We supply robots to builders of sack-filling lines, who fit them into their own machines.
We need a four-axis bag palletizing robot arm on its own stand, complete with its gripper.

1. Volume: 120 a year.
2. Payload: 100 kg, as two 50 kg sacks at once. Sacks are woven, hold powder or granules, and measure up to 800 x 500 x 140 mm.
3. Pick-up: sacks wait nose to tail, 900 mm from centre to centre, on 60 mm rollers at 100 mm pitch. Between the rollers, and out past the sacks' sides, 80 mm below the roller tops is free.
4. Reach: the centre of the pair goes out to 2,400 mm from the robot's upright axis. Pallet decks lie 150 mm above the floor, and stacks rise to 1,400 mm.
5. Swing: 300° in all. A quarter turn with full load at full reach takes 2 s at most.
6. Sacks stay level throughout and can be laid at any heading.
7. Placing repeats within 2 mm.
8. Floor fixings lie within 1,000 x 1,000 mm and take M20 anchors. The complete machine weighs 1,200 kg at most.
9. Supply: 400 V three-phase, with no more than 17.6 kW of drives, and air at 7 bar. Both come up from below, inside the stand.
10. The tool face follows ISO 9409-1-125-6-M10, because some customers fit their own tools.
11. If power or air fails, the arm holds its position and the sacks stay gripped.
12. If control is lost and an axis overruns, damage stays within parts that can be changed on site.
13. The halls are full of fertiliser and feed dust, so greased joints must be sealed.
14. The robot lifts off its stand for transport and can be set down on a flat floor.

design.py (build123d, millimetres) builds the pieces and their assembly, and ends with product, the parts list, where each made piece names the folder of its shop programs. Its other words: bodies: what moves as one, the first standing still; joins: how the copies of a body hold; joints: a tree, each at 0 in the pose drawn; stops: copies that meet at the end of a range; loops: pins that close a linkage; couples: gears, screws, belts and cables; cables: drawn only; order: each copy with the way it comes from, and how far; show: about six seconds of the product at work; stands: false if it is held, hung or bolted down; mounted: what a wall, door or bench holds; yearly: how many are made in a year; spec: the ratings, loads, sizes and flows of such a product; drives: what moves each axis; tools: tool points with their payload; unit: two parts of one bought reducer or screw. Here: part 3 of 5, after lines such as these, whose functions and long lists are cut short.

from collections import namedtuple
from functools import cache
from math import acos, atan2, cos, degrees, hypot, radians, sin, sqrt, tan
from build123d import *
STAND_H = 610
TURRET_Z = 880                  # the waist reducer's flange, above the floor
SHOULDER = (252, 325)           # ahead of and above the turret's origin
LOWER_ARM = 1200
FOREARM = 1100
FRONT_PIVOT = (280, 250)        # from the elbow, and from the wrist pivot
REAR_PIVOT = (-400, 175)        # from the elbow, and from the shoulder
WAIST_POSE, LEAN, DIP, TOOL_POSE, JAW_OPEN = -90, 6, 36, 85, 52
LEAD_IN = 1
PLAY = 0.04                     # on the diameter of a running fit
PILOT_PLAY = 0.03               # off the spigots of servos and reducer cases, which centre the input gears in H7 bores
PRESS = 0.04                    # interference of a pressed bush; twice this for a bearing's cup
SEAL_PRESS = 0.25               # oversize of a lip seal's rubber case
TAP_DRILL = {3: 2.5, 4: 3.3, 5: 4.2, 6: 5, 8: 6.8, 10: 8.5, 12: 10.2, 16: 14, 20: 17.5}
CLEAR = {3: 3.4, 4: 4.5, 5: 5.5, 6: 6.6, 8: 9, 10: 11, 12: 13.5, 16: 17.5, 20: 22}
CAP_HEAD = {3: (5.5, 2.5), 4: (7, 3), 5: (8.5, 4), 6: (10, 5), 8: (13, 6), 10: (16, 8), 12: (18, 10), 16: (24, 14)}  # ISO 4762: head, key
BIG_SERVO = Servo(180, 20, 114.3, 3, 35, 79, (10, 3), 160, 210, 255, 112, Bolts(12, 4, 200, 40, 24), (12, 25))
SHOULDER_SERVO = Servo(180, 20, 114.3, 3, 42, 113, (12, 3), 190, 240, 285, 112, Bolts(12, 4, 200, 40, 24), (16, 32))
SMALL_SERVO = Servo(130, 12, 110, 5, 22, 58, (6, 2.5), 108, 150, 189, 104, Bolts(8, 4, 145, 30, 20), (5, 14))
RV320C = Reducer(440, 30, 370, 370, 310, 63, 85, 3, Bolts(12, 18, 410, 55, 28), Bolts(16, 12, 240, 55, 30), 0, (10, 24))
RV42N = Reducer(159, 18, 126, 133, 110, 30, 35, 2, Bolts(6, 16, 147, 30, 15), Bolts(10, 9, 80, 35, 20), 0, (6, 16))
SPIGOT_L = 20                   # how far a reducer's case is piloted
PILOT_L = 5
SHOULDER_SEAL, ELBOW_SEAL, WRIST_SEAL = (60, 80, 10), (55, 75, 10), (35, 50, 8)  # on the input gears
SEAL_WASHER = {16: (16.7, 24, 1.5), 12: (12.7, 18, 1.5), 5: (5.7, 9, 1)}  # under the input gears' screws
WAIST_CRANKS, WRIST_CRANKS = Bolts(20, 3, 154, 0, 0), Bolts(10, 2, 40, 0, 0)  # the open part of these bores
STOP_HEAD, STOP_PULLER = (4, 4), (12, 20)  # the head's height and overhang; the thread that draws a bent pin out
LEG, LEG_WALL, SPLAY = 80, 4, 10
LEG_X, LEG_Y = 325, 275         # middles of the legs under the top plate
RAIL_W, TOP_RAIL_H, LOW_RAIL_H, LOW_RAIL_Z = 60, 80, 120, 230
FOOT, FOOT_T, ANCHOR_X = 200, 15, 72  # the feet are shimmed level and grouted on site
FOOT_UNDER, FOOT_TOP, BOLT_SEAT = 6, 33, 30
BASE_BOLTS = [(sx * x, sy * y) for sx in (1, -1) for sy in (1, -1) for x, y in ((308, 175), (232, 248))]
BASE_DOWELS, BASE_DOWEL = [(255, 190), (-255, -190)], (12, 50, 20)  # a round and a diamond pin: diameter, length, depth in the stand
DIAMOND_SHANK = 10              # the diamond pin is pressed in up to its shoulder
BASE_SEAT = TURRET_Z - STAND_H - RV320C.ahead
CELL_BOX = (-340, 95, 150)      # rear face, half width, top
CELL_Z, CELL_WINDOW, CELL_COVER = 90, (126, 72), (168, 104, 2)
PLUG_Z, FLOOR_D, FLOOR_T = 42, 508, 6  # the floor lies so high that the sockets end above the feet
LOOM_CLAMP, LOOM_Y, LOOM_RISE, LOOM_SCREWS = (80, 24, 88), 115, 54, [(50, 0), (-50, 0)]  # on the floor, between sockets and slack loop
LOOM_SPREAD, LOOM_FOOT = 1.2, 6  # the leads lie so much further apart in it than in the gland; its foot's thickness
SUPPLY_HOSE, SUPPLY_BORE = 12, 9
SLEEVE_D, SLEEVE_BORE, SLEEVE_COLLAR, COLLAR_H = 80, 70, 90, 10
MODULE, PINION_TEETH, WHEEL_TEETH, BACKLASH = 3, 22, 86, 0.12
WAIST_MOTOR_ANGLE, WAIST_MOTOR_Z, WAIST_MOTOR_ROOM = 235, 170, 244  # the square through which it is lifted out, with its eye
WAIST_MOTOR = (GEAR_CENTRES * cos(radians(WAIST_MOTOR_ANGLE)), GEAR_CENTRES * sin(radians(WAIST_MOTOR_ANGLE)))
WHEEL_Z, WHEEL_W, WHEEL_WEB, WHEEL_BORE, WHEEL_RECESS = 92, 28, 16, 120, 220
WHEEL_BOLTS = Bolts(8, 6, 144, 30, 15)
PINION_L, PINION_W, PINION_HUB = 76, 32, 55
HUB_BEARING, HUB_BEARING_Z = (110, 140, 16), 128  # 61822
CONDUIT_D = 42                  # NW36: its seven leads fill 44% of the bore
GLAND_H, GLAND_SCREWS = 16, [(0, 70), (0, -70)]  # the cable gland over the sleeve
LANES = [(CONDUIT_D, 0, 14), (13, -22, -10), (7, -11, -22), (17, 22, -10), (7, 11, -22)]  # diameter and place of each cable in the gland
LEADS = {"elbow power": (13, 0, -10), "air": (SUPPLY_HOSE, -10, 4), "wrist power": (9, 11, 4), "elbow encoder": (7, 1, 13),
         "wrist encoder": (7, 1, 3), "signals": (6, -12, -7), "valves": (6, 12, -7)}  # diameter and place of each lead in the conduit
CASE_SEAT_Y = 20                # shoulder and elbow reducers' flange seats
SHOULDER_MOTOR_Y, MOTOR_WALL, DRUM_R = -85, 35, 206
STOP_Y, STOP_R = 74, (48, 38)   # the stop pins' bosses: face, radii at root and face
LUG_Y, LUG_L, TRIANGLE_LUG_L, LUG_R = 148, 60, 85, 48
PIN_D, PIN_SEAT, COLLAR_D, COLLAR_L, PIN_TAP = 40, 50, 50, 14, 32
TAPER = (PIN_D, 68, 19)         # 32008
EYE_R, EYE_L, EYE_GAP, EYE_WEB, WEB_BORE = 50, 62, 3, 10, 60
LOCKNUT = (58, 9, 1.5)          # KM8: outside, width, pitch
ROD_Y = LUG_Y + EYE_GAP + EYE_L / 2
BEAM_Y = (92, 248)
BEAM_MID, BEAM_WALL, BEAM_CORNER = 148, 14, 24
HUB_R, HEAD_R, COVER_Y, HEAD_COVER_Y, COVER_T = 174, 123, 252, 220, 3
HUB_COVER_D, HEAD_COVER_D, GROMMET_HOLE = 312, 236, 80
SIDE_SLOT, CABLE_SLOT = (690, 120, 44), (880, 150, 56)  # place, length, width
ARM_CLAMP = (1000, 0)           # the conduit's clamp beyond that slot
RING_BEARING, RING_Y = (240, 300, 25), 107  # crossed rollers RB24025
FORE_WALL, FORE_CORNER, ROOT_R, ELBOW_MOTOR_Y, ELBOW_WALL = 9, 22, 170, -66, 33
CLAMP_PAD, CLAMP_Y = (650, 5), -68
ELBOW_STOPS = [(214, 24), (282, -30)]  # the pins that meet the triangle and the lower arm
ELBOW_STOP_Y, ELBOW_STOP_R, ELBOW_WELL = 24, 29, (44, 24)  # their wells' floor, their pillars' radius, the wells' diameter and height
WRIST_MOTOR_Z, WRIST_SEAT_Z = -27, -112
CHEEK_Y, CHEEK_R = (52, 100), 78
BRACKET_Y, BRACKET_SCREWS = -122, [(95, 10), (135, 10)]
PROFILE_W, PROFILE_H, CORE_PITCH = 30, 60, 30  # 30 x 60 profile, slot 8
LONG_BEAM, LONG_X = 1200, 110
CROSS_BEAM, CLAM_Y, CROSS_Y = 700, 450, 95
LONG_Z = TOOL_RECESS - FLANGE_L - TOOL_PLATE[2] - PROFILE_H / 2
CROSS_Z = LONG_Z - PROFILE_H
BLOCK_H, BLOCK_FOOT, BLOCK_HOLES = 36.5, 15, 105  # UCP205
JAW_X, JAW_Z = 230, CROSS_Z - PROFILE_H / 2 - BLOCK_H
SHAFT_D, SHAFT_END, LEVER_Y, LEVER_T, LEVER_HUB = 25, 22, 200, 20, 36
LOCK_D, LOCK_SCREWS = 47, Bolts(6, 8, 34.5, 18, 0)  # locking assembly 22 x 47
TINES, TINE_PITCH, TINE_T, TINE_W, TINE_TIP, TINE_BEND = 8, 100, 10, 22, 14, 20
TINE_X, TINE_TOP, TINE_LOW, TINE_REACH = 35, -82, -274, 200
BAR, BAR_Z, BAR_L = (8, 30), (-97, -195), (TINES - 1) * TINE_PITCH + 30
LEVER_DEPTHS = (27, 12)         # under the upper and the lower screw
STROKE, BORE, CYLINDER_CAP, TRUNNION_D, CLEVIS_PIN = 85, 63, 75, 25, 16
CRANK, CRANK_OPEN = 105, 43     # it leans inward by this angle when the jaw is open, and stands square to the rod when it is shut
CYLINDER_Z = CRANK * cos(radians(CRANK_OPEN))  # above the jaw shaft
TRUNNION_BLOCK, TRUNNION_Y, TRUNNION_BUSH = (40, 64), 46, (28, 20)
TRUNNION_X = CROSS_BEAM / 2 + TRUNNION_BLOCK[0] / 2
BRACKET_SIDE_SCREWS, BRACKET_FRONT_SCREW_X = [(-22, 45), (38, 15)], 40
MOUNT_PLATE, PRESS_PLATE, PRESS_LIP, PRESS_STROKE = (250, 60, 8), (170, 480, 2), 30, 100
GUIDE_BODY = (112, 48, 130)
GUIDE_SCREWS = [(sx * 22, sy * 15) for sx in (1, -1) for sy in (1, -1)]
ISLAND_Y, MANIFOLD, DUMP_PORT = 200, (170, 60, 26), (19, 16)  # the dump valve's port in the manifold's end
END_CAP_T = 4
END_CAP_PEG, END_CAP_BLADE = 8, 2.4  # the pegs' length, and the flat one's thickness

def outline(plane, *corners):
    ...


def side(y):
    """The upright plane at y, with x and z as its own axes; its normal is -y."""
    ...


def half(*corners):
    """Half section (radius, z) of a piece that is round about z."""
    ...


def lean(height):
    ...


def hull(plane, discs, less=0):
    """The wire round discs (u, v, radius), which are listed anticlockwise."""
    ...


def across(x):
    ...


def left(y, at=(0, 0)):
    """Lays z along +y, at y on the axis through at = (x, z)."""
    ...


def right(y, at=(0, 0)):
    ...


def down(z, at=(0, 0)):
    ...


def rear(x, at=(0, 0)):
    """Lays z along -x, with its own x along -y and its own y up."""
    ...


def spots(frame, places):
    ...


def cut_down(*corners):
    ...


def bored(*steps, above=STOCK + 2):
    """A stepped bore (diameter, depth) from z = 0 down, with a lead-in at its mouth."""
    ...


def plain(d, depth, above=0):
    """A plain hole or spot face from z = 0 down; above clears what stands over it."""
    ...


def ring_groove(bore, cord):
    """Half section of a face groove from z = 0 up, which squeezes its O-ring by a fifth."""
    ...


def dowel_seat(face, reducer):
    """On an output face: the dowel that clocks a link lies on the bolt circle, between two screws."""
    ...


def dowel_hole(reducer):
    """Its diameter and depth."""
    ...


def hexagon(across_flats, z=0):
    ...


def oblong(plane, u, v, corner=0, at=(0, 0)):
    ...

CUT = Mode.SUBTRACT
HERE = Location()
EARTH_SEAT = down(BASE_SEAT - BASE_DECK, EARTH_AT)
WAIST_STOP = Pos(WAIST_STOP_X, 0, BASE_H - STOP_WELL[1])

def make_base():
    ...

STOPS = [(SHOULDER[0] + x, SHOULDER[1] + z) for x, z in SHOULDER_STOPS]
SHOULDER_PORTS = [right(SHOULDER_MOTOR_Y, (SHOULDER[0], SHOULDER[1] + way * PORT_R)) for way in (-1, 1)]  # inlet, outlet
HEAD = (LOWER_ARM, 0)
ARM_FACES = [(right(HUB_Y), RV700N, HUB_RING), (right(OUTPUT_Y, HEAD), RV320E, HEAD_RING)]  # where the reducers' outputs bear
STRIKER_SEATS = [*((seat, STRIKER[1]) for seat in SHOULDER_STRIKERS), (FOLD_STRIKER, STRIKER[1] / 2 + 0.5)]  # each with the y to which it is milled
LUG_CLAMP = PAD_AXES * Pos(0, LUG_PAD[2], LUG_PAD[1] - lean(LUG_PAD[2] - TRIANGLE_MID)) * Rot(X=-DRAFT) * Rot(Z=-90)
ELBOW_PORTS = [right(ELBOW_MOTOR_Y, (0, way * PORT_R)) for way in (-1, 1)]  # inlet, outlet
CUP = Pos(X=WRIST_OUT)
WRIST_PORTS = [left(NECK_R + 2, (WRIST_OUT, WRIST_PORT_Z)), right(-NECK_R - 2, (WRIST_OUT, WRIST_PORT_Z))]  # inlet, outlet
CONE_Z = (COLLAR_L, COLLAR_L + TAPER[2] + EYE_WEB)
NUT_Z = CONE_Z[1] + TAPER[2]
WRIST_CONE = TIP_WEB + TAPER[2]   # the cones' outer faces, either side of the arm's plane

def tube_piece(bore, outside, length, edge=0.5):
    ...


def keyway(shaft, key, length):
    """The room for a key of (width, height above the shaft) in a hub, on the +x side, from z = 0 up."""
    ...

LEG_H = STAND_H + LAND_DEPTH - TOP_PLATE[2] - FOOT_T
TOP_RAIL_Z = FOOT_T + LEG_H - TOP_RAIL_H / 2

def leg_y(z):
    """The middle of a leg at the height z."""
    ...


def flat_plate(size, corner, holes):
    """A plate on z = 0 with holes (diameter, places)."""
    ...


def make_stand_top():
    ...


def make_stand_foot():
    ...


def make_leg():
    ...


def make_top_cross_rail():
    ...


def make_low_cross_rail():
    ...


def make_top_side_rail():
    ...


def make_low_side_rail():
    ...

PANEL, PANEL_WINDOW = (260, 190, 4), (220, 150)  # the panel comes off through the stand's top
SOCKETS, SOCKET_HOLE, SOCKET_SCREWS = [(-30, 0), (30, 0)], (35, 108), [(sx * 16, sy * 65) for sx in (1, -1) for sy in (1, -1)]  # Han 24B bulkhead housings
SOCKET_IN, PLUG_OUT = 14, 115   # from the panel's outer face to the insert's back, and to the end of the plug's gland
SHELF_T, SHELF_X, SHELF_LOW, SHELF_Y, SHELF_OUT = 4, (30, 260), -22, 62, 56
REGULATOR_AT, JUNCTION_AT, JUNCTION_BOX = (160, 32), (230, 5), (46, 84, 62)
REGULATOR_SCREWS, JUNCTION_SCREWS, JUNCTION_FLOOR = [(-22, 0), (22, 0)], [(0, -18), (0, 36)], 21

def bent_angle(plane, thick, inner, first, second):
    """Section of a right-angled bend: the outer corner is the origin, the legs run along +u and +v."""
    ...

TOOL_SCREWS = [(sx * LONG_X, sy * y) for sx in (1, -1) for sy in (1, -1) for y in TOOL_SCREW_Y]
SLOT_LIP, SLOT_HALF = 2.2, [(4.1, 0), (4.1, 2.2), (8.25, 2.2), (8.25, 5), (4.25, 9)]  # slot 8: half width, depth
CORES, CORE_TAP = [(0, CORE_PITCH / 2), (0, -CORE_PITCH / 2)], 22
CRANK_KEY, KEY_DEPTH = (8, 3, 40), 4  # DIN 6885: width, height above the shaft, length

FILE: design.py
SHAFT_SHOULDER, SHAFT_TIP = LEVER_Y - LEVER_T / 2, LEVER_Y + LEVER_T / 2 + 2


def key_shape(key, high):
    """A round-ended key along z; x = 0 is its underside."""
    with BuildPart() as shape:
        with BuildSketch(across(0)):
            SlotOverall(key[2], key[0], rotation=90)
        extrude(amount=high)
    return shape.part


def make_jaw_shaft():
    with BuildPart() as shaft:
        r, end = (SHAFT_D - PLAY) / 2, SHAFT_END / 2
        upper = [(r, SHAFT_SHOULDER - 0.5), (r - 0.5, SHAFT_SHOULDER), (end, SHAFT_SHOULDER), (end, SHAFT_TIP - 0.5), (end - 0.5, SHAFT_TIP), (0, SHAFT_TIP)]
        revolve(half(*upper, *[(x, -z) for x, z in upper[::-1]]), Axis.Z)
        add(Pos(X=SHAFT_D / 2 - KEY_DEPTH) * key_shape(CRANK_KEY, 8), mode=CUT)
    return shaft.part


BAR_X = TINE_X + BAR[0]
LEVER_OUTLINE = [(-LEVER_HUB, LEVER_HUB, LEVER_HUB), (-LEVER_HUB, -LEVER_HUB, LEVER_HUB), (28, -LEVER_HUB, 16), (BAR_X, -66, 20), (BAR_X, BAR_Z[1] - 14, 3), (BAR_X + LEVER_DEPTHS[1], BAR_Z[1] - 14, 3),
                 (BAR_X + LEVER_DEPTHS[1], BAR_Z[1] + 16, 30), (BAR_X + LEVER_DEPTHS[0], BAR_Z[0] - 16, 30), (BAR_X + LEVER_DEPTHS[0], -50, 40), (LEVER_HUB - 7, LEVER_HUB, LEVER_HUB)]


def make_jaw_lever():
    """x outward and y up, with the jaw shut."""
    with BuildPart() as lever:
        extrude(outline(Plane.XY, *LEVER_OUTLINE), LEVER_T, dir=(0, 0, 1))
        add(Pos(Z=LEVER_T) * plain(LOCK_D, LEVER_T), mode=CUT)
        with Locations([Pos(BAR_X + deep, y, LEVER_T / 2) * Rot(Y=90) for y, deep in zip(BAR_Z, LEVER_DEPTHS)]):
            add(plain(CLEAR[8], max(LEVER_DEPTHS)), mode=CUT)
    return lever.part


CRANK_T, CRANK_R, CRANK_EYE, CRANK_BUSH = 15, 36, 17, 18
CRANK_KNEE = (70, 10, 19)       # the arm bows inward through this disc, round the clevis
CRANK_HUB, CRANK_COLLAR, CRANK_HUB_L, CRANK_SCREW_Z = 44, 49, 45, 6
CRANK_SEAT = (CRANK_HUB_L - CRANK_T) / 2


def make_jaw_crank():
    """The arm lies along x, and is welded to its hub."""
    with BuildPart() as crank:
        with BuildSketch() as arm:
            add([Face(hull(Plane.XY, [end, CRANK_KNEE])) for end in ((0, 0, CRANK_R), (CRANK, 0, CRANK_EYE))])
            fillet(arm.vertices().sort_by_distance((CRANK_KNEE[0], CRANK_KNEE[1] - CRANK_KNEE[2], 0))[0], 15)
        extrude(amount=CRANK_T)
        add([Pos(Z=CRANK_T) * plain(CRANK_HUB + 0.4, CRANK_T), Pos(CRANK, 0, CRANK_T) * plain(CRANK_BUSH, CRANK_T)], mode=CUT)
    return crank.part


def make_crank_hub():
    """As long as the key needs; the set screw lies opposite the keyway."""
    with BuildPart() as hub:
        r, collar = CRANK_HUB / 2, CRANK_COLLAR / 2
        revolve(half((SHAFT_D / 2, 0), (collar, 0), (collar, CRANK_SEAT), (r, CRANK_SEAT), (r, CRANK_HUB_L - 1), (r - 1, CRANK_HUB_L), (SHAFT_D / 2, CRANK_HUB_L)), Axis.Z)
        add([keyway(SHAFT_D, CRANK_KEY, CRANK_HUB_L), rear(-collar, (0, CRANK_SCREW_Z)) * plain(6, collar - 8, above=1)], mode=CUT)
    return hub.part


TINE_BLADE = TINE_REACH - TINE_T - TINE_BEND - 15  # the length that tapers


def make_tine():
    """x outward and z up from the jaw's shaft, with the jaw shut."""
    tip = TINE_X - TINE_REACH
    with BuildPart() as tine:
        extrude(bent_angle(Plane((TINE_X, 0, TINE_LOW), (-1, 0, 0), (0, 1, 0)), TINE_T, TINE_BEND, TINE_REACH, TINE_TOP - TINE_LOW), TINE_W / 2, both=True)
        plan = [(TINE_X, -TINE_W / 2), (TINE_X, TINE_W / 2), (tip + TINE_BLADE, TINE_W / 2), (tip, TINE_TIP / 2, 5), (tip, -TINE_TIP / 2, 5), (tip + TINE_BLADE, -TINE_W / 2)]
        extrude(outline(Plane.XY, *plan), 2 * TINE_LOW, both=True, mode=Mode.INTERSECT)
    return tine.part


def make_tine_bar():
    with BuildPart() as bar:
        Box(BAR[0], BAR_L, BAR[1])
        with Locations([Pos(BAR[0] / 2, way * LEVER_Y) * Rot(Y=90) for way in (1, -1)]):
            add(plain(8, BAR[0]), mode=CUT)
    return bar.part


def make_press_mount():
    return flat_plate(MOUNT_PLATE, 6, [(CLEAR[8], [(LONG_X, 0), (-LONG_X, 0), *GUIDE_SCREWS])])


PRESS_LIP_ANGLE = 45


def make_press_plate():
    """Its long edges are turned up, so that they don't cut the sack."""
    wide, long, t = PRESS_PLATE
    c, s, k = cos(radians(PRESS_LIP_ANGLE)), sin(radians(PRESS_LIP_ANGLE)), t * tan(radians(PRESS_LIP_ANGLE / 2))
    lip = [(wide / 2, 0, 2 * t), (wide / 2 + PRESS_LIP * c, PRESS_LIP * s), (wide / 2 + PRESS_LIP * c - t * s, PRESS_LIP * s + t * c), (wide / 2 - k, t, t)]
    with BuildPart() as plate:
        extrude(outline(Plane.XZ, *lip, *[(-p[0], *p[1:]) for p in lip[::-1]]), long / 2, both=True)
        with Locations(spots(Pos(Z=t), GUIDE_SCREWS)):
            add(plain(CLEAR[8], t), mode=CUT)
    return plate.part


# Bought parts

def revolved(*corners):
    with BuildPart() as piece:
        revolve(half(*corners), Axis.Z)
    return piece.part


def ring(bore, outside, width):
    return revolved((bore / 2, 0), (outside / 2, 0), (outside / 2, width), (bore / 2, width))


def shank(d, length):
    return [(0, -length), (d / 2 - 0.6, -length), (d / 2, 0.6 - length), (d / 2, 0)]


@cache
def cap_screw(d, length):
    """ISO 4762."""
    head, key = CAP_HEAD[d]
    with BuildPart() as screw:
        revolve(half(*shank(d, length), (head / 2, 0), (head / 2, 0.9 * d), (head / 2 - 0.09 * d, d), (0, d)), Axis.Z)
        extrude(hexagon(key, d), -0.55 * d, mode=CUT)
    return screw.part


def screws(frame, bolts):
    return [spot * cap_screw(bolts.d, bolts.length) for spot in spots(frame, bolts)]


def make_base_bolt():
    """ISO 4017 M20 x 55."""
    with BuildPart() as bolt:
        revolve(half(*shank(20, 55), (0, 0)), Axis.Z)
        extrude(hexagon(30), 12.5)
    return bolt.part


def make_flange_screw():
    """DIN 6921 M8 x 25; its flange spans the pillow block's slot."""
    with BuildPart() as screw:
        revolve(half(*shank(8, 25), (9, 0), (9, 1.2), (6, 2.4), (0, 2.4)), Axis.Z)
        extrude(hexagon(13), 8.1)
    return screw.part


def make_button_screw():
    """ISO 7380 M8 x 12."""
    with BuildPart() as screw:
        revolve(half(*shank(8, 12), (7, 0), (7, 0.7), (5.8, 2.8, 5), (2.9, 4.4), (0, 4.4)), Axis.Z)
        extrude(hexagon(5, 4.4), -2.6, mode=CUT)
    return screw.part


def set_screw(length, d=6):
    """ISO 4026, or a taper plug whose thread is drawn straight"""
    with BuildPart() as screw:
        revolve(half(*shank(d, length), (0, 0)), Axis.Z)
        extrude(hexagon(d / 2), -0.4 * d, mode=CUT)
    return screw.part


def dowel(d, length):
    return revolved((0, 0), (d / 2 - 1, 0), (d / 2, 1), (d / 2, length - 1), (d / 2 - 1, length), (0, length))


def make_diamond_pin():
    """Its head is relieved along x, toward the round pin, and locates across that line only."""
    (d, length, seat), r = BASE_DOWEL, (DIAMOND_SHANK + PRESS / 2) / 2
    with BuildPart() as pin:
        revolve(half((0, 0), (r - 1, 0), (r, 1), (r, seat), (d / 2, seat), (d / 2, length - 1), (d / 2 - 1, length), (0, length)), Axis.Z)
        for way in (1, -1):
            extrude(outline(Plane.XY.offset(seat), (0, way * 8), (way * 5, 0), (0, -way * 8), (way * d, -way * 8), (way * d, way * 8)), length, dir=(0, 0, 1), mode=CUT)
    return pin.part


def make_grease_nipple():
    """DIN 71412 M6; it seals on its taper thread, which is drawn straight"""
    with BuildPart() as nipple:
        revolve(half(*shank(6, 5.5), (2.2, 0), (2.2, 6), (3.2, 8), (2, 10.5), (0, 10.5)), Axis.Z)
        extrude(hexagon(7), 3)
    return nipple.part


def make_locknut():
    """KM8."""
    with BuildPart() as nut:
        revolve(half((PIN_D / 2, 0), (COLLAR_D / 2, 0), (LOCKNUT[0] / 2, 3), (LOCKNUT[0] / 2, LOCKNUT[1]), (PIN_D / 2, LOCKNUT[1])), Axis.Z)
        with PolarLocations(LOCKNUT[0] / 2, 4):
            Box(5, 6, 30, mode=CUT)
    return nut.part


def make_t_nut():
    """M8 sliding nut for slot 8, along x; z = 0 is the profile's face."""
    with BuildPart() as nut:
        flank = [(3.9, -0.5), (3.9, -SLOT_LIP), (8, -SLOT_LIP), (8, -4.9), (5, -7.9)]
        extrude(outline(across(0), *flank, *[(-y, z) for y, z in flank[::-1]]), 10, both=True)
        add(plain(8, 10), mode=CUT)
    return nut.part


def lip_seal(bore, outside, width):
    """Its back lies on z = 0, and its lip opens to +z; it holds grease on that side, and passes it from the other."""
    r0, r1 = bore / 2, (outside + SEAL_PRESS) / 2
    return revolved((r0 + 2, 0), (r1, 0), (r1, width), (r1 - 2, width), (r1 - 2, 2), (r0 + 4, 2), (r0 + 3, width - 1), (r0, width - 1), (r0, width - 3))


def o_ring_size(reducer):
    return reducer.spigot + 2 * reducer.cord, reducer.cord


def o_ring(bore, cord):
    with BuildPart() as seal:
        Torus((bore + cord) / 2, cord / 2)
    return seal.part


def make_cone():
    """Inner ring and rollers of a 32008; its large end is at z = 0."""
    bore, outside, width = TAPER
    return revolved((bore / 2, 0), (outside / 2 - 5, 0), (outside / 2 - 2.55, 4.5), (outside / 2 - 6.05, width - 0.5), (bore / 2, width - 0.5))


def make_cup():
    _, outside, width = TAPER
    return revolved((outside / 2 - 2.5, 4.5), (outside / 2, 4.5), (outside / 2, width), (outside / 2 - 6.125, width))

def race(bore, outside, width, inner):
    """One ring of a ball or crossed-roller bearing; the inner one carries the rolling elements."""
    r, v, far = (bore + outside) / 4 + (0 if inner else 0.05), width / 4, (bore if inner else outside) / 2
    return revolved((far, 0), (r, 0), (r, v), (r + v / 2, 2 * v), (r, 3 * v), (r, width), (far, width))


def octagon(square, corner, z):
    """A servo's section: a square whose corners are cut back to the radius corner."""
    a, b = square / 2, corner * sqrt(2) - square / 2
    return outline(Plane.XY.offset(z), (a, -b, 6), (a, b, 6), (b, a, 6), (-b, a, 6), (-a, b, 6), (-a, -b, 6), (-b, -a, 6), (b, -a, 6))


def servo_corner(servo):
    return servo.bolts.pcd / 2 - CAP_HEAD[servo.bolts.d][0] / 2 - 2


def servo_plugs(servo):
    """Where the power and the encoder lead leave a servo: both plugs point to +y."""
    return (servo.square / 2 + 16, 30, 28 - servo.body), (servo.cap / 2 + 10, 22, 22 - servo.length)


def servo_stator(servo):
    """Flange, housing and windings; z = 0 is the flange's face and the shaft points to +z."""
    bore, journal = 0.3 * servo.square, servo.shaft / 2 + 2.55
    with BuildPart() as stator:
        extrude(oblong(Plane.XY, servo.square, servo.square, servo.square / 10), -servo.flange)
        extrude(octagon(servo.square - 4, servo_corner(servo), -servo.flange), servo.flange - servo.body)
        add(Pos(Z=servo.spigot_h) * plain(servo.spigot - PILOT_PLAY, servo.spigot_h))
        add(cut_down((journal, 10), (journal, -servo.flange), (bore + 18, -servo.flange), (bore + 18, -servo.flange - 8), (bore, -servo.flange - 8), (bore, 20 - servo.body), (bore + 18, 20 - servo.body), (bore + 18, 12 - servo.body), (journal, 12 - servo.body), (journal, -servo.body)), mode=CUT)
        with Locations(spots(HERE, servo.bolts)):
            add(plain(CLEAR[servo.bolts.d], servo.flange), mode=CUT)
        x, y, z = servo_plugs(servo)[0]
        extrude(oblong(across(servo.square / 2 - 2), 44, 44, 5, (0, z)), 33)
        add(left(y, (x, z)) * plain(26, 10))
        if servo is not SMALL_SERVO:
            with Locations(Pos(0, servo.square / 2 + 10, -servo.body / 2) * Rot(Y=90)):
                Torus(15, 4)  # the lifting eye
    return stator.part


def servo_rotor(servo):
    magnets, journal, shaft = 0.3 * servo.square - 1, servo.shaft / 2 + 2.5, (servo.shaft - PLAY / 2) / 2
    with BuildPart() as rotor:
        add(cut_down((shaft - 1, servo.shaft_l), (shaft, servo.shaft_l - 1), (shaft, servo.spigot_h + 1), (journal, servo.spigot_h + 1), (journal, -servo.flange - 0.1), (journal + 6, -servo.flange - 0.1), (journal + 6, -servo.flange - 8), (magnets, -servo.flange - 8),
                     (magnets, 20 - servo.body), (journal + 6, 20 - servo.body), (journal + 6, 12.1 - servo.body), (journal, 12.1 - servo.body), (journal, -servo.body - 18), (magnets, -servo.body - 18), (magnets, -servo.body - 24),
                     (6, -servo.body - 24), (6, -servo.brake - 12), (22, -servo.brake - 12), (22, -servo.brake - 14)))
        with Locations((shaft - 3, 0, servo.shaft_l / 2 + 3)):
            add(key_shape((servo.key[0] - PLAY / 2, 0, servo.shaft_l - 16), servo.key[1] + 3))
        add(Pos(Z=servo.shaft_l) * plain(*servo.end_tap), mode=CUT)
    return rotor.part


def servo_brake(servo):
    """Spring-applied, released by 24 V; the rotor's disc runs in it."""
    journal, disc = servo.shaft / 2 + 4, 0.3 * servo.square + 1
    with BuildPart() as brake:
        extrude(octagon(servo.square - 8, servo_corner(servo) - 2, -servo.body), servo.body - servo.brake)
        chamfer(brake.edges().group_by(Axis.Z)[0], 4)
        add(cut_down((journal, -servo.body), (journal, -servo.body - 17.7), (disc, -servo.body - 17.7), (disc, -servo.body - 24.3), (8, -servo.body - 24.3), (8, -servo.brake)), mode=CUT)
    return brake.part


def servo_encoder(servo):
    """Multi-turn absolute; the rotor's code disc runs in it."""
    r = servo.cap / 2
    with BuildPart() as encoder:
        revolve(half((r - 4, -servo.brake), (r, -servo.brake), (r - 2, -servo.length, 8), (0, -servo.length), (0, 4 - servo.length), (r - 6, 4 - servo.length), (r - 6, -servo.brake - 18), (0, -servo.brake - 18), (0, -servo.brake - 16), (r - 4, -servo.brake - 16)), Axis.Z)
        x, y, z = servo_plugs(servo)[1]
        extrude(oblong(across(r - 4), 28, 24, 4, (0, z)), 24)
        add(left(y, (x, z)) * plain(16, 10))
    return encoder.part


def bearing_ridge(radius, z):
    """Where a reducer's own angular bearings hold its carrier in its case."""
    return [(radius, z - 6), (radius + 6, z), (radius, z + 6)]


def reducer_case(reducer, hollow=False):
    """z = 0 is the flange's seat and the output lies to +z; the O-ring's groove is in the seat."""
    inner, spigot, body = reducer.output / 2 + 0.05, (reducer.spigot - PILOT_PLAY) / 2, reducer.body / 2
    back, front = -SPIGOT_L - 5, reducer.ahead - (12 if hollow else 6 if reducer is RV42N else 10)
    groove = ring_groove(*o_ring_size(reducer))
    step = max(spigot - 9, inner + 4)
    with BuildPart() as case:
        revolve(half((inner, back), (step, back), (step, -SPIGOT_L), (spigot - LEAD_IN, -SPIGOT_L), (spigot, LEAD_IN - SPIGOT_L), (spigot, 0), *groove, (reducer.od / 2, 0), (reducer.od / 2, reducer.flange),
                     (body, reducer.flange), (body, front), (inner, front), *bearing_ridge(inner, front - 12)[::-1], *bearing_ridge(inner, -10)[::-1]), Axis.Z)
        with Locations(spots(Pos(Z=reducer.flange), reducer.case_bolts)):
            add(plain(CLEAR[reducer.case_bolts.d], reducer.flange), mode=CUT)
    return case.part


def reducer_carrier(reducer, bore, hollow=False):
    """Carrier, cranks and cycloid discs as one; bore lists (diameter, z) of the room for its input, which is open from behind to the output face."""
    r, front = (reducer.output - PLAY) / 2, reducer.ahead - (12 if hollow else 6 if reducer is RV42N else 10)
    room, z0 = [], -reducer.behind
    for d, z in bore:
        room, z0 = room + [(d / 2, z0), (d / 2, z)], z
    with BuildPart() as carrier:
        revolve(half((r - 4, -reducer.behind), (r, 4 - reducer.behind), *bearing_ridge(r, -10), *bearing_ridge(r, front - 12), (r, reducer.ahead - LEAD_IN), (r - LEAD_IN, reducer.ahead), *room[::-1]), Axis.Z)
        with Locations(spots(Pos(Z=reducer.ahead), reducer.output_bolts)):
            add(plain(reducer.output_bolts.d, reducer.output_bolts.depth), mode=CUT)
        add(dowel_seat(Pos(Z=reducer.ahead), reducer) * plain(*dowel_hole(reducer)), mode=CUT)
        if cranks := {RV320C: WAIST_CRANKS, RV42N: WRIST_CRANKS}.get(reducer):
            with Locations(spots(Pos(Z=reducer.ahead), cranks)):
                add(plain(cranks.d, reducer.ahead + reducer.behind), mode=CUT)
        if reducer.pilot:
            add(Pos(Z=reducer.ahead) * bored((reducer.pilot, PILOT_L + 1)), mode=CUT)
    return carrier.part


def input_sizes(servo):
    """Sleeve and pinion diameters of a reducer's input gear, and the pinion's length."""
    return {SHOULDER_SERVO: (SHOULDER_SEAL[0], 38, 22), BIG_SERVO: (ELBOW_SEAL[0], 38, 22), SMALL_SERVO: (WRIST_SEAL[0], 20, 10)}[servo]


def input_gear(servo):
    """A reducer's input gear, bored and keyed for its servo; z = 0 is the servo's flange."""
    sleeve, pinion, teeth = input_sizes(servo)
    end = servo.shaft_l + 6
    with BuildPart() as gear:
        add(cut_down((pinion / 2 - 1, end + teeth), (pinion / 2, end + teeth - 1), (pinion / 2, end), (sleeve / 2 - 2, end), (sleeve / 2, end - 4), (sleeve / 2, servo.spigot_h + 1)))
        add([Pos(Z=servo.shaft_l + 1) * plain(servo.shaft, servo.shaft_l), keyway(servo.shaft, servo.key, servo.shaft_l), Pos(Z=end + teeth) * plain(CLEAR[servo.end_tap[0]], end)], mode=CUT)
    return gear.part


def input_top(servo):
    return servo.shaft_l + 6 + input_sizes(servo)[2]


def input_washer(servo):
    return ring(*SEAL_WASHER[servo.end_tap[0]])


def input_head(servo):
    """Where the head of an input gear's screw bears."""
    return input_top(servo) + SEAL_WASHER[servo.end_tap[0]][2]


def geared_carrier(reducer, servo, motor_z):
    """The carrier of a reducer whose servo's flange lies at motor_z."""
    sleeve, pinion, _ = input_sizes(servo)
    steps = [(sleeve + 6, motor_z + servo.shaft_l + 9), (pinion + 1, reducer.ahead)]
    return reducer_carrier(reducer, steps)


def make_waist_input():
    """The waist reducer's hollow input gear, with the seats of the centre gear and of its upper bearing."""
    inner, journal, seat = SLEEVE_D / 2 + 5, (WHEEL_BORE - PLAY) / 2, (HUB_BEARING[0] + PRESS / 2) / 2
    with BuildPart() as hub:
        revolve(half((inner, 0), (60, 0), (60, WHEEL_Z - 16), (82, WHEEL_Z - 16), (82, WHEEL_Z), (journal, WHEEL_Z), (journal, HUB_BEARING_Z - 8), (seat + 4, HUB_BEARING_Z - 6), (seat + 4, HUB_BEARING_Z),
                     (seat, HUB_BEARING_Z), (seat, HUB_BEARING_Z + 15), (seat - 1, HUB_BEARING_Z + 16), (inner, HUB_BEARING_Z + 16)), Axis.Z)
        with Locations(spots(Pos(Z=WHEEL_Z), WHEEL_BOLTS)):
            add(plain(8, 16), mode=CUT)
    return hub.part


def buffer(stop):
    """A polyurethane sleeve, which the stop pin's head keeps on."""
    return tube_piece(stop.d, stop.buffer, stop.out - STOP_HEAD[0], 1)


def gland_place(name):
    """Where a lead of the conduit passes the gland."""
    return LANES[0][1] + LEADS[name][1], LANES[0][2] + LEADS[name][2]


def loom_place(u, v):
    """Where the lead that passes the gland at (u, v) lies in the base's clamp."""
    return -LOOM_SPREAD * u, LOOM_RISE - LOOM_SPREAD * v


def make_loom_clamp():
    """A split frame with a rubber insert for each lead; the leads run along y."""
    wide, thick, high = LOOM_CLAMP
    with BuildPart() as clamp:
        extrude(outline(side(0), (-wide / 2, 0), (wide / 2, 0), (wide / 2, high, 10), (-wide / 2, high, 10)), thick / 2, both=True)
        with BuildSketch():
            SlotOverall(2 * LOOM_SCREWS[0][0] + thick - 4, thick - 4)
            with Locations(LOOM_SCREWS):
                Circle(CLEAR[6] / 2, mode=CUT)
        extrude(amount=LOOM_FOOT)
        for d, u, v in LANES[1:] + [(lead[0], *gland_place(name)) for name, lead in LEADS.items()]:
            add(left(thick / 2, loom_place(u, v)) * plain(d, thick), mode=CUT)
    return clamp.part


def make_cable_gland():
    """A split gland plate that grips each cable; it bridges the sleeve's end."""
    with BuildPart() as gland:
        add(cut_down((52, GLAND_H), (56, GLAND_H - 4), (56, 0)))
        with BuildSketch(Plane(Rot(Z=WAIST_MOTOR_ANGLE))):
            SlotOverall(164, 24, rotation=90)
            with Locations(GLAND_SCREWS):
                Circle(CLEAR[6] / 2, mode=CUT)
        extrude(amount=8)
        add([Pos(Z=3) * plain(SLEEVE_D + 4, 3), *(Pos(x, y, GLAND_H) * plain(d + 0.4, GLAND_H) for d, x, y in LANES)], mode=CUT)
    return gland.part


CLAMP_RISE, CLAMP_HALF = CONDUIT_D / 2 + 17, CONDUIT_D / 2 + 8


def make_conduit_clamp():
    """A clamp for corrugated conduit that runs along x; its screw lies under the conduit."""
    with BuildPart() as clamp:
        extrude(outline(across(0), (-CLAMP_HALF, 0), (CLAMP_HALF, 0), (CLAMP_HALF, CLAMP_RISE + CLAMP_HALF, 22), (-CLAMP_HALF, CLAMP_RISE + CLAMP_HALF, 22)), 15, both=True)
        add(Pos(20, 0, CLAMP_RISE) * Rot(Y=90) * plain(CONDUIT_D + 2, 40), mode=CUT)
        add([Pos(Z=6) * plain(CLEAR[8], 6), Pos(Z=6) * plain(15, 0, above=CLAMP_RISE + CLAMP_HALF)], mode=CUT)
    return clamp.part


def make_grommet():
    r = GROMMET_HOLE / 2
    return revolved((r - 5, -3), (r + 4, -3, 1), (r + 4, 0), (r, 0), (r, COVER_T), (r + 4, COVER_T), (r + 4, COVER_T + 3, 1), (r - 5, COVER_T + 3))


def make_slot_guard():
    """Edge protection round the lower arm's cable slot; z = 0 is the wall's outer face."""
    length, width = (size - 2 * lean(BEAM_WALL + 10) for size in CABLE_SLOT[1:])
    with BuildPart() as guard:
        for z, high, more in ((0, 3, 10), (-BEAM_WALL, BEAM_WALL, 0.4), (-BEAM_WALL - 3, 3, 8)):
            with BuildSketch(Plane.XY.offset(z)):
                SlotOverall(length + more, width + more)
                SlotOverall(length - 6, width - 6, mode=CUT)
            extrude(amount=high)
    return guard.part


def make_earth_lug():
    """M6 ring terminal; its barrel is cranked away from the seat."""
    with BuildPart() as lug:
        add(ring(6.4, 12, 1))
        extrude(outline(Plane.XZ, (4, 0), (9, 0), (9, 8), (8, 8), (8, 1), (4, 1)), 3, both=True)
        add(Pos(9.5, 0, 16) * plain(5, 10))
    return lug.part


def make_socket():
    """Han 24B bulkhead housing with its insert; its locking levers are left off"""
    with BuildPart() as socket:
        extrude(oblong(Plane.XY, 43, 140, 4), 4)
        extrude(oblong(Plane.XY.offset(4), 42, 120, 5), 25)
        extrude(oblong(Plane.XY, SOCKET_HOLE[0] - 1, SOCKET_HOLE[1] - 1, 3), -SOCKET_IN)
        extrude(oblong(Plane.XY.offset(29), 34, 104, 3), -16, mode=CUT)
        with Locations(spots(Pos(Z=4), SOCKET_SCREWS)):
            add(plain(CLEAR[4], 4), mode=CUT)
    return socket.part


def make_plug():
    """Han 24B hood with its insert and a top gland."""
    with BuildPart() as plug:
        extrude(oblong(Plane.XY.offset(13), 33.8, 103.8, 3), 16)
        extrude(oblong(Plane.XY.offset(29), 42, 120, 5), 62, taper=1)
        extrude(hexagon(38, 91), 8)
        add(Pos(Z=PLUG_OUT) * cut_down((16, 0), (18, -4), (18, 99 - PLUG_OUT)))
    return plug.part


def make_air_inlet():
    """Push-in bulkhead union, M20 x 1."""
    with BuildPart() as union:
        revolve(half((0, -18), (10, -18), (10, 0), (9, 0), (9, 20), (0, 20)), Axis.Z)
        extrude(hexagon(24), 7)
        add(Pos(Z=20) * plain(SUPPLY_HOSE, 40), mode=CUT)
    return union.part


def make_regulator():
    """Air regulator with its gauge, standing on z = 0; its ports lie along x."""
    with BuildPart() as regulator:
        extrude(oblong(Plane.XY, 58, 40, 5), 38)
        add(Pos(Z=66) * cut_down((12, 0), (15, -3), (15, -28)))
        add(left(38, (0, 22)) * cut_down((17, 0), (19, -2), (19, -12), (6, -12), (6, -20)))
        add(Pos(46, 0, 22) * Rot(Y=90) * plain(20, 92))
        add(Pos(46, 0, 22) * Rot(Y=90) * plain(SUPPLY_HOSE, 92), mode=CUT)
        with Locations(spots(down(0), REGULATOR_SCREWS)):
            add(plain(5, 12), mode=CUT)
    return regulator.part


def make_junction_box():
    """Terminals for the gripper's signals, with a passage for its air."""
    with BuildPart() as box:
        extrude(oblong(Plane.XY, *JUNCTION_BOX[:2], 4, (0, 8)), JUNCTION_BOX[2])
        add(right(-72, (0, CLAMP_RISE)) * cut_down((13, 0), (16, -4), (16, -44)))
        extrude(oblong(Plane.XY.offset(CLAMP_RISE - 10), 38, 50, 3), 20, mode=CUT)
        add([rear(-JUNCTION_BOX[0] / 2, (5, CLAMP_RISE)) * plain(12, 6), right(-72, (-2, CLAMP_RISE)) * plain(8, 50)], mode=CUT)
        with Locations(spots(Pos(Z=JUNCTION_FLOOR), JUNCTION_SCREWS)):
            add([plain(CLEAR[4], JUNCTION_FLOOR), plain(9, 0, above=JUNCTION_BOX[2])], mode=CUT)
    return box.part


def make_pillow_housing():
    """UCP205; the shaft lies along z and the foot to +y."""
    with BuildPart() as housing:
        extrude(oblong(Plane.XY, 140, BLOCK_FOOT, at=(0, BLOCK_H - BLOCK_FOOT / 2)), 19, both=True)
        extrude(outline(Plane.XY, (40, BLOCK_H - 2), (-40, BLOCK_H - 2), (-33, -34, 32), (33, -34, 32)), 12, both=True)
        revolve(half((0, -19), (21.05, -19), (21.05, -8), (26.05, 0), (21.05, 8), (21.05, 19), (0, 19)), Axis.Z, mode=CUT)
        with BuildSketch(side(BLOCK_H)):
            with Locations((BLOCK_HOLES / 2, 0), (-BLOCK_HOLES / 2, 0)):
                SlotOverall(16, 13)
        extrude(amount=BLOCK_FOOT, mode=CUT)
    return housing.part


def make_locking_assembly():
    """Two taper rings that eight screws draw tight on shaft and hub."""
    with BuildPart() as lock:
        add(ring(SHAFT_END - PRESS, LOCK_D + PRESS, LEVER_T))
        add(screws(Pos(Z=LEVER_T), LOCK_SCREWS))
    return lock.part


INSERT_SCREW_Z = 16


def make_pillow_insert():
    with BuildPart() as insert:
        revolve(half((SHAFT_D / 2, -14), (17, -14), (17, -9), (21, -8), (26, 0), (21, 8), (18.5, 9), (18.5, 20), (SHAFT_D / 2, 20)), Axis.Z)
        add(right(-19, (0, INSERT_SCREW_Z)) * plain(6, 10), mode=CUT)
    return insert.part


CYLINDER_FRONT, CYLINDER_BACK, CYLINDER_HEAD, PISTON_ROD = 15, -165, 32, 20
PISTON_L = CYLINDER_FRONT - CYLINDER_BACK - 2 * CYLINDER_HEAD - STROKE
ROD_OUT = TRUNNION_X - JAW_X + CRANK * sin(radians(CRANK_OPEN))  # trunnion to clevis pin, with the jaw open
PORTS = (CYLINDER_FRONT - CYLINDER_HEAD / 2, CYLINDER_BACK + CYLINDER_HEAD / 2)


def make_cylinder_barrel():
    """Tie-rod cylinder with a front trunnion; it points along z and its ports lie to +y."""
    inner = (CYLINDER_FRONT - CYLINDER_HEAD, CYLINDER_BACK + CYLINDER_HEAD)
    with BuildPart() as barrel_:
        for z in (inner[0], CYLINDER_BACK):
            extrude(oblong(Plane.XY.offset(z), CYLINDER_CAP, CYLINDER_CAP, 14), CYLINDER_HEAD)
        add(Pos(Z=inner[0]) * plain(BORE + 7, inner[0] - inner[1]))
        add(Pos(Z=CYLINDER_FRONT + 8) * plain(40, 8))
        with Locations([(sx * 28.25, sy * 28.25, inner[0]) for sx in (1, -1) for sy in (1, -1)]):
            add([plain(8, inner[0] - inner[1]), Pos(Z=CYLINDER_BACK - inner[0]) * plain(12, 4)])  # tie rods and their nuts
        add(right(-CYLINDER_CAP / 2 - 14, (0, PORTS[1])) * plain(26, 14))  # the end lock, whose bolt holds the rod when it is in
        with Locations(Rot(Y=90), Rot(Y=-90)):
            add(cut_down((TRUNNION_D / 2 - 1, TRUNNION_Y + TRUNNION_BUSH[1]), ((TRUNNION_D - 0.06) / 2, TRUNNION_Y + TRUNNION_BUSH[1] - 1), ((TRUNNION_D - 0.06) / 2, TRUNNION_Y - 0.2), (15, TRUNNION_Y - 0.2), (15, 30)))
        add(cut_down((PISTON_ROD / 2 + 0.03, 30), (PISTON_ROD / 2 + 0.03, inner[0]), (BORE / 2, inner[0]), (BORE / 2, inner[1])), mode=CUT)
        with Locations([left(CYLINDER_CAP / 2, (0, z)) for z in PORTS]):
            add([plain(16, 12), plain(8, 25)], mode=CUT)
        for port, room in zip(PORTS, inner):
            add(Pos(0, 18, max(port, room)) * plain(5, abs(port - room)), mode=CUT)
    return barrel_.part


def make_cylinder_rod():
    """Piston, rod and clevis, run out."""
    front = CYLINDER_FRONT - CYLINDER_HEAD
    with BuildPart() as rod:
        add(cut_down((PISTON_ROD / 2, ROD_OUT - 60), (PISTON_ROD / 2, front), (BORE / 2 - 0.03, front), (BORE / 2 - 0.03, front - PISTON_L)))
        extrude(hexagon(24, ROD_OUT - 72), 8)
        extrude(outline(across(0), (-16, ROD_OUT - 64), (16, ROD_OUT - 64), (16, ROD_OUT + 19, 10), (-16, ROD_OUT + 19, 10)), 16, both=True)
        extrude(oblong(across(0), 40, 60, at=(0, ROD_OUT - 2)), 8, both=True, mode=CUT)
        add(Pos(20, 0, ROD_OUT) * Rot(Y=90) * plain(CLEVIS_PIN, 40), mode=CUT)
    return rod.part


def make_clevis_pin():
    r = (CLEVIS_PIN - 0.06) / 2
    return revolved((0, 3), (11, 3), (11, 0), (r, 0), (r, -32.3), (6, -32.3), (6, -33.65), (r, -33.65), (r, -36), (r - 1, -37), (0, -37))


def make_e_clip():
    """DIN 6799 12."""
    with BuildPart() as clip:
        add(ring(12, 23, 1.3))
        extrude(oblong(Plane.XY, 20, 10.4, at=(10, 0)), 1.3, mode=CUT)
    return clip.part


VALVE_PORT = (32, 0, 14)


def make_flow_valve():
    """One-way throttle with a push-in port to +x; its stud is M16 x 1.5."""
    with BuildPart() as valve:
        add(cut_down((4, 30), (4, 27), (11, 27), (13, 25), (13, 0), (8, 0), (8, -9)))
        add(Pos(*VALVE_PORT) * Rot(Y=90) * plain(20, VALVE_PORT[0]))
        add([Pos(*VALVE_PORT) * Rot(Y=90) * plain(10, VALVE_PORT[0]), Pos(Z=VALVE_PORT[2] + 2) * plain(6, 25)], mode=CUT)
    return valve.part


GUIDE_RODS = [(39, 0), (-39, 0)]
GUIDE_PORTS = [(8, -9), (-8, 11 - GUIDE_BODY[2])]
THROTTLE_SEATS = [left(GUIDE_BODY[1] / 2, at) * Rot(Z=-90) for at in GUIDE_PORTS]
THROTTLE_STUD, THROTTLE_PORT = (10, 6), (22, 0, 14)  # M10 x 1
GUIDE_PLATE = (4, 12)           # gap under the body, thickness


def make_press_throttle():
    """Meter-out throttle with a locked needle, and a push-in port to +x on its swivel."""
    (d, length), (out, _, high) = THROTTLE_STUD, THROTTLE_PORT
    with BuildPart() as valve:
        add(cut_down((4.5, 32), (4.5, 27), (2.5, 27), (2.5, 22), (7, 21), (7, 5), (d / 2, 5), (d / 2, -length)))
        extrude(hexagon(12), 5)
        extrude(hexagon(8, 21), 4)
        with Locations(Pos(*THROTTLE_PORT) * Rot(Y=90)):
            add(plain(11, out))
            add(plain(6, out), mode=CUT)
        add(Pos(Z=high + 2) * plain(4, high + length + 2), mode=CUT)
    return valve.part


def make_guide_body():
    """Guided cylinder 32 x 100; it hangs from z = 0."""
    with BuildPart() as body:
        extrude(oblong(Plane.XY, *GUIDE_BODY[:2], 4), -GUIDE_BODY[2])
        add(cut_down((16, -6), (16, 10 - GUIDE_BODY[2]), (8.03, 10 - GUIDE_BODY[2]), (8.03, -GUIDE_BODY[2])), mode=CUT)
        with Locations(GUIDE_RODS):
            add(Pos(Z=-2) * plain(20.06, GUIDE_BODY[2]), mode=CUT)
        with Locations(GUIDE_SCREWS):
            add(plain(8, 16), mode=CUT)
        with Locations(THROTTLE_SEATS):
            add([plain(THROTTLE_STUD[0], THROTTLE_STUD[1] + 2), plain(THROTTLE_STUD[0] - 1, 14)], mode=CUT)
    return body.part


def make_guide_slide():
    plate = -GUIDE_BODY[2] - GUIDE_PLATE[0]
    with BuildPart() as slide:
        extrude(oblong(Plane.XY.offset(plate), GUIDE_BODY[0] - 2, GUIDE_BODY[1] - 4, 4), -GUIDE_PLATE[1])
        piston = 10 - GUIDE_BODY[2] + PRESS_STROKE
        add(cut_down((15.97, -6), (15.97, piston), (8, piston), (8, plate)))
        with Locations(GUIDE_RODS):
            add(cut_down((10, -4), (10, plate)))
        with Locations(spots(Pos(Z=plate), GUIDE_SCREWS)):
            add(plain(8, GUIDE_PLATE[1]), mode=CUT)
    return slide.part


DUMP_SEAT = Location(across(MANIFOLD[0] / 2)) * Pos(*DUMP_PORT)


def make_valve_island():
    """Four bistable 5/2 valves on a manifold, which spans the long beams."""
    with BuildPart() as island:
        extrude(oblong(Plane.XY, 2 * LONG_X + PROFILE_W, 60, 4), 4)
        extrude(oblong(Plane.XY, *MANIFOLD[:2]), MANIFOLD[2])
        for k in range(4):
            extrude(oblong(Plane.XY.offset(MANIFOLD[2]), 28, 100, 2, (40 * k - 60, 0)), 22)
            with Locations([(40 * k - 60, y, MANIFOLD[2] + 28) for y in (-36, 36)]):
                add(plain(18, 6))  # the coils' caps
        add(DUMP_SEAT * plain(10, 10), mode=CUT)
        with Locations((LONG_X, 0, 4), (-LONG_X, 0, 4)):
            add(plain(CLEAR[8], 4), mode=CUT)
    return island.part


def make_dump_valve():
    """Hand valve with gauge, silencer and padlock eye; its stud is M10 x 1. It vents the manifold behind the check valve."""
    with BuildPart() as valve:
        add(cut_down((6, 62), (7, 60), (7, 44), (5, 44), (5, -7)))
        extrude(hexagon(17), 6)
        extrude(oblong(Plane.XY.offset(6), 20, 20, 2), 38)
        add(left(30, (0, 28)) * cut_down((12, 0), (13.5, -1.5), (13.5, -14), (5, -14), (5, -20)))
        add(Pos(22, 0, 25) * Rot(Y=90) * plain(8, 12))
        extrude(oblong(across(18), 14, 36, 4, (0, 32)), 4)
        add(Pos(22, 0, 43) * Rot(Y=90) * plain(7, 4), mode=CUT)
    return valve.part


def make_end_cap():
    """Its pegs are knocked into the profile's cores: a round one locates it, and a flat one, which bends to the cores' pitch, keeps it square."""
    with BuildPart() as cap:
        extrude(oblong(Plane.XY, PROFILE_W - 0.4, PROFILE_H - 0.4, 2), END_CAP_T)
        with Locations(CORES):
            add(cut_down((TAP_DRILL[8] / 2 + PRESS / 2, 0), (TAP_DRILL[8] / 2 + PRESS / 2, 1 - END_CAP_PEG), (2.8, -END_CAP_PEG)))
        with BuildSketch():
            with Locations(CORES[1]):
                Circle(TAP_DRILL[8])
                Rectangle(PROFILE_W, END_CAP_BLADE, mode=CUT)
        extrude(amount=-END_CAP_PEG, mode=CUT)
    return cap.part



BASE = Pos(Z=STAND_H)
TURRET = Pos(Z=TURRET_Z) * Rot(Z=WAIST_POSE)
SHOULDER_AXIS = TURRET * Pos(SHOULDER[0], 0, SHOULDER[1])
UPRIGHT, FORWARD = Rot(Y=LEAN - 90), Rot(Y=DIP)
LOWER = SHOULDER_AXIS * UPRIGHT
ELBOW_AXIS = LOWER * Pos(X=LOWER_ARM) * UPRIGHT.inverse()
FORE = ELBOW_AXIS * FORWARD
WRIST = FORE * Pos(X=FOREARM) * FORWARD.inverse()
TOOL = WRIST * CUP * Pos(Z=WRIST_SEAT_Z - RV42N.ahead) * Rot(Z=TOOL_POSE)
PIVOTS = [axis * Pos(at[0], 0, at[1]) * turn * left(LUG_Y) for axis, at, turn in (
    (SHOULDER_AXIS, REAR_PIVOT, UPRIGHT), (ELBOW_AXIS, REAR_PIVOT, UPRIGHT), (ELBOW_AXIS, FRONT_PIVOT, FORWARD), (WRIST, FRONT_PIVOT, FORWARD))]
EYES = [pivot * Pos(Z=ROD_Y - LUG_Y) for pivot in PIVOTS]
LUG_BACKS = [pivot * down(-length) for pivot, length in zip(PIVOTS, (LUG_L, TRIANGLE_LUG_L, TRIANGLE_LUG_L, LUG_L))]
WRIST_PIVOT = WRIST * right(0)
CAPS = [pivot * Pos(Z=EYE_GAP + EYE_L) for pivot in PIVOTS] + [WRIST * right(-CHEEK_Y[1])]
TAPERS = [f for pivot in PIVOTS for f in (pivot * Pos(Z=CONE_Z[0]), pivot * down(NUT_Z))] + [WRIST_PIVOT * Pos(Z=-WRIST_CONE), WRIST_PIVOT * down(WRIST_CONE)]
PINION_ANGLE = WAIST_MOTOR_ANGLE + 180 / PINION_TEETH
PINION = TURRET * Pos(*WAIST_MOTOR, WAIST_MOTOR_Z - BIG_SERVO.spigot_h - 1 - PINION_L) * Rot(Z=PINION_ANGLE)
WHEEL = TURRET * Rot(Z=WAIST_MOTOR_ANGLE)
MOTORS = [TURRET * down(WAIST_MOTOR_Z, WAIST_MOTOR) * Rot(Z=90 - WAIST_MOTOR_ANGLE), SHOULDER_AXIS * left(SHOULDER_MOTOR_Y) * Rot(Z=180), FORE * left(ELBOW_MOTOR_Y) * Rot(Z=180)]
ROTORS = [TURRET * down(WAIST_MOTOR_Z, WAIST_MOTOR) * Rot(Z=-PINION_ANGLE), MOTORS[2]]
WRIST_MOTOR = WRIST * CUP * down(WRIST_MOTOR_Z) * Rot(Z=90)
WAIST_CASE, SHOULDER_CASE, ELBOW_CASE, WRIST_CASE = TURRET * down(0), SHOULDER_AXIS * left(CASE_SEAT_Y), FORE * left(CASE_SEAT_Y), WRIST * CUP * down(WRIST_SEAT_Z)
PLUGS, CELLS = BASE * down(PLUG_Z), BASE * rear(CELL_BOX[0], (0, CELL_Z))
PANEL_FACE = PLUGS * Pos(Z=FLOOR_T + PANEL[2])
EARTH = BASE * EARTH_SEAT
INLETS, OUTLETS = zip(*[[frame * port for port in ports] for frame, ports in ((TURRET, SHOULDER_PORTS), (FORE, ELBOW_PORTS), (WRIST, WRIST_PORTS))])
STOP_SEATS, ELBOW_STOP_SEATS = [BASE * WAIST_STOP, *(TURRET * left(STOP_Y, stop) for stop in STOPS)], [FORE * left(ELBOW_STOP_Y, at) for at in ELBOW_STOPS]
STRIKERS = [LOWER * seat for seat, _ in STRIKER_SEATS]
OUTPUT_DOWELS = [dowel_seat(BASE * Pos(Z=BASE_SEAT), RV320C), *(dowel_seat(LOWER * face, reducer) for face, reducer, _ in ARM_FACES)]
RETAINERS = ELBOW_AXIS * left(RING_Y + RING_BEARING[2]), LOWER * right(RING_Y, HEAD)
LOOM_SEAT = BASE * Pos(0, LOOM_Y, PLUG_Z)
SHELF = WRIST * right(BRACKET_Y)
REGULATOR = SHELF * left(SHELF_Y, REGULATOR_AT) * Rot(Z=180)
JUNCTION = SHELF * Pos(*JUNCTION_AT, SHELF_T)
CLAMPS = [FORE * right(CLAMP_Y, CLAMP_PAD), SHELF * Pos(*BRACKET_SCREWS[0], SHELF_T), LOWER * left(BEAM_Y[1], ARM_CLAMP), ELBOW_AXIS * LUG_CLAMP]
CORNERS = [(sx, sy) for sy in (-1, 1) for sx in (-1, 1)]

CLAMS = [TOOL * Pos(Y=y) for y in (-CLAM_Y, CLAM_Y)]
SIDES = [clam * Rot(Z=turn) for clam in CLAMS for turn in (0, 180)]   # each has a jaw at +x and a cross beam at -y
JAWS = [s * Pos(JAW_X, 0, JAW_Z) * Rot(Y=-JAW_OPEN) for s in SIDES]
SHAFTS = [jaw * right(0) for jaw in JAWS]
CRANKS = [shaft * Rot(Z=90 + CRANK_OPEN - JAW_OPEN) for shaft in SHAFTS]
INSERTS = [f for shaft in SHAFTS for f in (shaft * Pos(Z=CROSS_Y), shaft * down(-CROSS_Y))]
SHAFT_ENDS = [f for shaft in SHAFTS for f in (shaft * Pos(Z=SHAFT_SHOULDER), shaft * down(-SHAFT_SHOULDER))]
CYLINDERS = [s * rear(TRUNNION_X, (0, JAW_Z + CYLINDER_Z)) for s in SIDES]
CLEVISES = [cylinder * Pos(16, 0, ROD_OUT) * Rot(Y=90) for cylinder in CYLINDERS]
VALVES = [cylinder * left(CYLINDER_CAP / 2, (0, z)) * Rot(Z=turn) for cylinder in CYLINDERS for z, turn in zip(PORTS, (-90, -110))]
BRACKETS = [s * Pos(x - PROFILE_W / 2, -CROSS_Y - PROFILE_W / 2, LONG_Z - PROFILE_H / 2) for s in SIDES for x in (-LONG_X, LONG_X)]

PRESSES = [s * Pos(Z=LONG_Z - PROFILE_H / 2 - MOUNT_PLATE[2]) for s in SIDES[::3]]  # their ports face the middle
THROTTLES = [press * seat for press in PRESSES for seat in THROTTLE_SEATS]
PRESS_Z = -GUIDE_BODY[2] - sum(GUIDE_PLATE) - PRESS_PLATE[2]
BEAM_TOP = TOOL * Pos(Z=LONG_Z + PROFILE_H / 2)
ISLAND = BEAM_TOP * Pos(Y=ISLAND_Y)

# Where T-nuts lie: z points out of the profile's face, x along its slot
TOOL_SLOTS = [BEAM_TOP * Pos(*p) * Rot(Z=90) for p in TOOL_SCREWS]
ISLAND_SLOTS = [BEAM_TOP * Pos(x, ISLAND_Y) * Rot(Z=90) for x in (-LONG_X, LONG_X)]
MOUNT_SLOTS = [press * down(MOUNT_PLATE[2], (x, 0)) * Rot(Z=90) for press in PRESSES for x in (-LONG_X, LONG_X)]
SIDE_SLOTS = [bracket * rear(0, at) for bracket in BRACKETS for at in BRACKET_SIDE_SCREWS]
FRONT_SLOTS = [bracket * right(0, (BRACKET_FRONT_SCREW_X, z - PROFILE_H / 2)) for bracket in BRACKETS for _, z in CORES]
BLOCK_SLOTS = [s * down(CROSS_Z - PROFILE_H / 2, (x + way * BLOCK_HOLES / 2, -CROSS_Y)) for s in SIDES for x in (JAW_X, -JAW_X) for way in (1, -1)]


def at_each(frames, piece):
    return [frame * piece for frame in frames]


def raised(frames, z):
    return [frame * Pos(Z=z) for frame in frames]


if __name__ == "__main__":
    splay = radians(SPLAY)
    assembly = Compound(children=[
        Pos(Z=FOOT_T + LEG_H) * make_stand_top(),  # Stand top-1
        *at_each([Location(Plane((sx * LEG_X, sy * leg_y(FOOT_T + LEG_H / 2), FOOT_T + LEG_H / 2), (0, -sy * sin(splay), cos(splay)), (sy, 0, 0))) for sx, sy in CORNERS], make_leg()),  # Stand leg
        *at_each([Pos(sx * LEG_X, sy * leg_y(FOOT_T)) for sx, sy in CORNERS], make_stand_foot()),  # Stand foot
        *at_each([Pos(0, sy * leg_y(TOP_RAIL_Z), TOP_RAIL_Z) * Rot(X=90) for sy in (-1, 1)], make_top_cross_rail()),  # Top cross rail
        *at_each([Pos(0, sy * leg_y(LOW_RAIL_Z), LOW_RAIL_Z) * Rot(X=90 + sy * SPLAY) for sy in (-1, 1)], make_low_cross_rail()),  # Low cross rail
        *at_each([Location(across(sx * LEG_X)) * Pos(Y=TOP_RAIL_Z) for sx in (-1, 1)], make_top_side_rail()),  # Top side rail
        *at_each([Location(across(sx * LEG_X)) * Pos(Y=LOW_RAIL_Z) for sx in (-1, 1)], make_low_side_rail()),  # Low side rail

        BASE * make_base(),  # Base-1
        *at_each(spots(BASE * Pos(Z=BOLT_SEAT), BASE_BOLTS), ring(21, 37, 3)),  # Base washer
        *at_each(spots(BASE * Pos(Z=BOLT_SEAT + 3), BASE_BOLTS), make_base_bolt()),  # Base bolt
        BASE * Pos(*BASE_DOWELS[0], -BASE_DOWEL[2]) * dowel(*BASE_DOWEL[:2]),  # Base dowel-1
        BASE * Pos(*BASE_DOWELS[1], -BASE_DOWEL[2]) * Rot(Z=degrees(atan2(*BASE_DOWELS[1][::-1]))) * make_diamond_pin(),  # Diamond pin-1
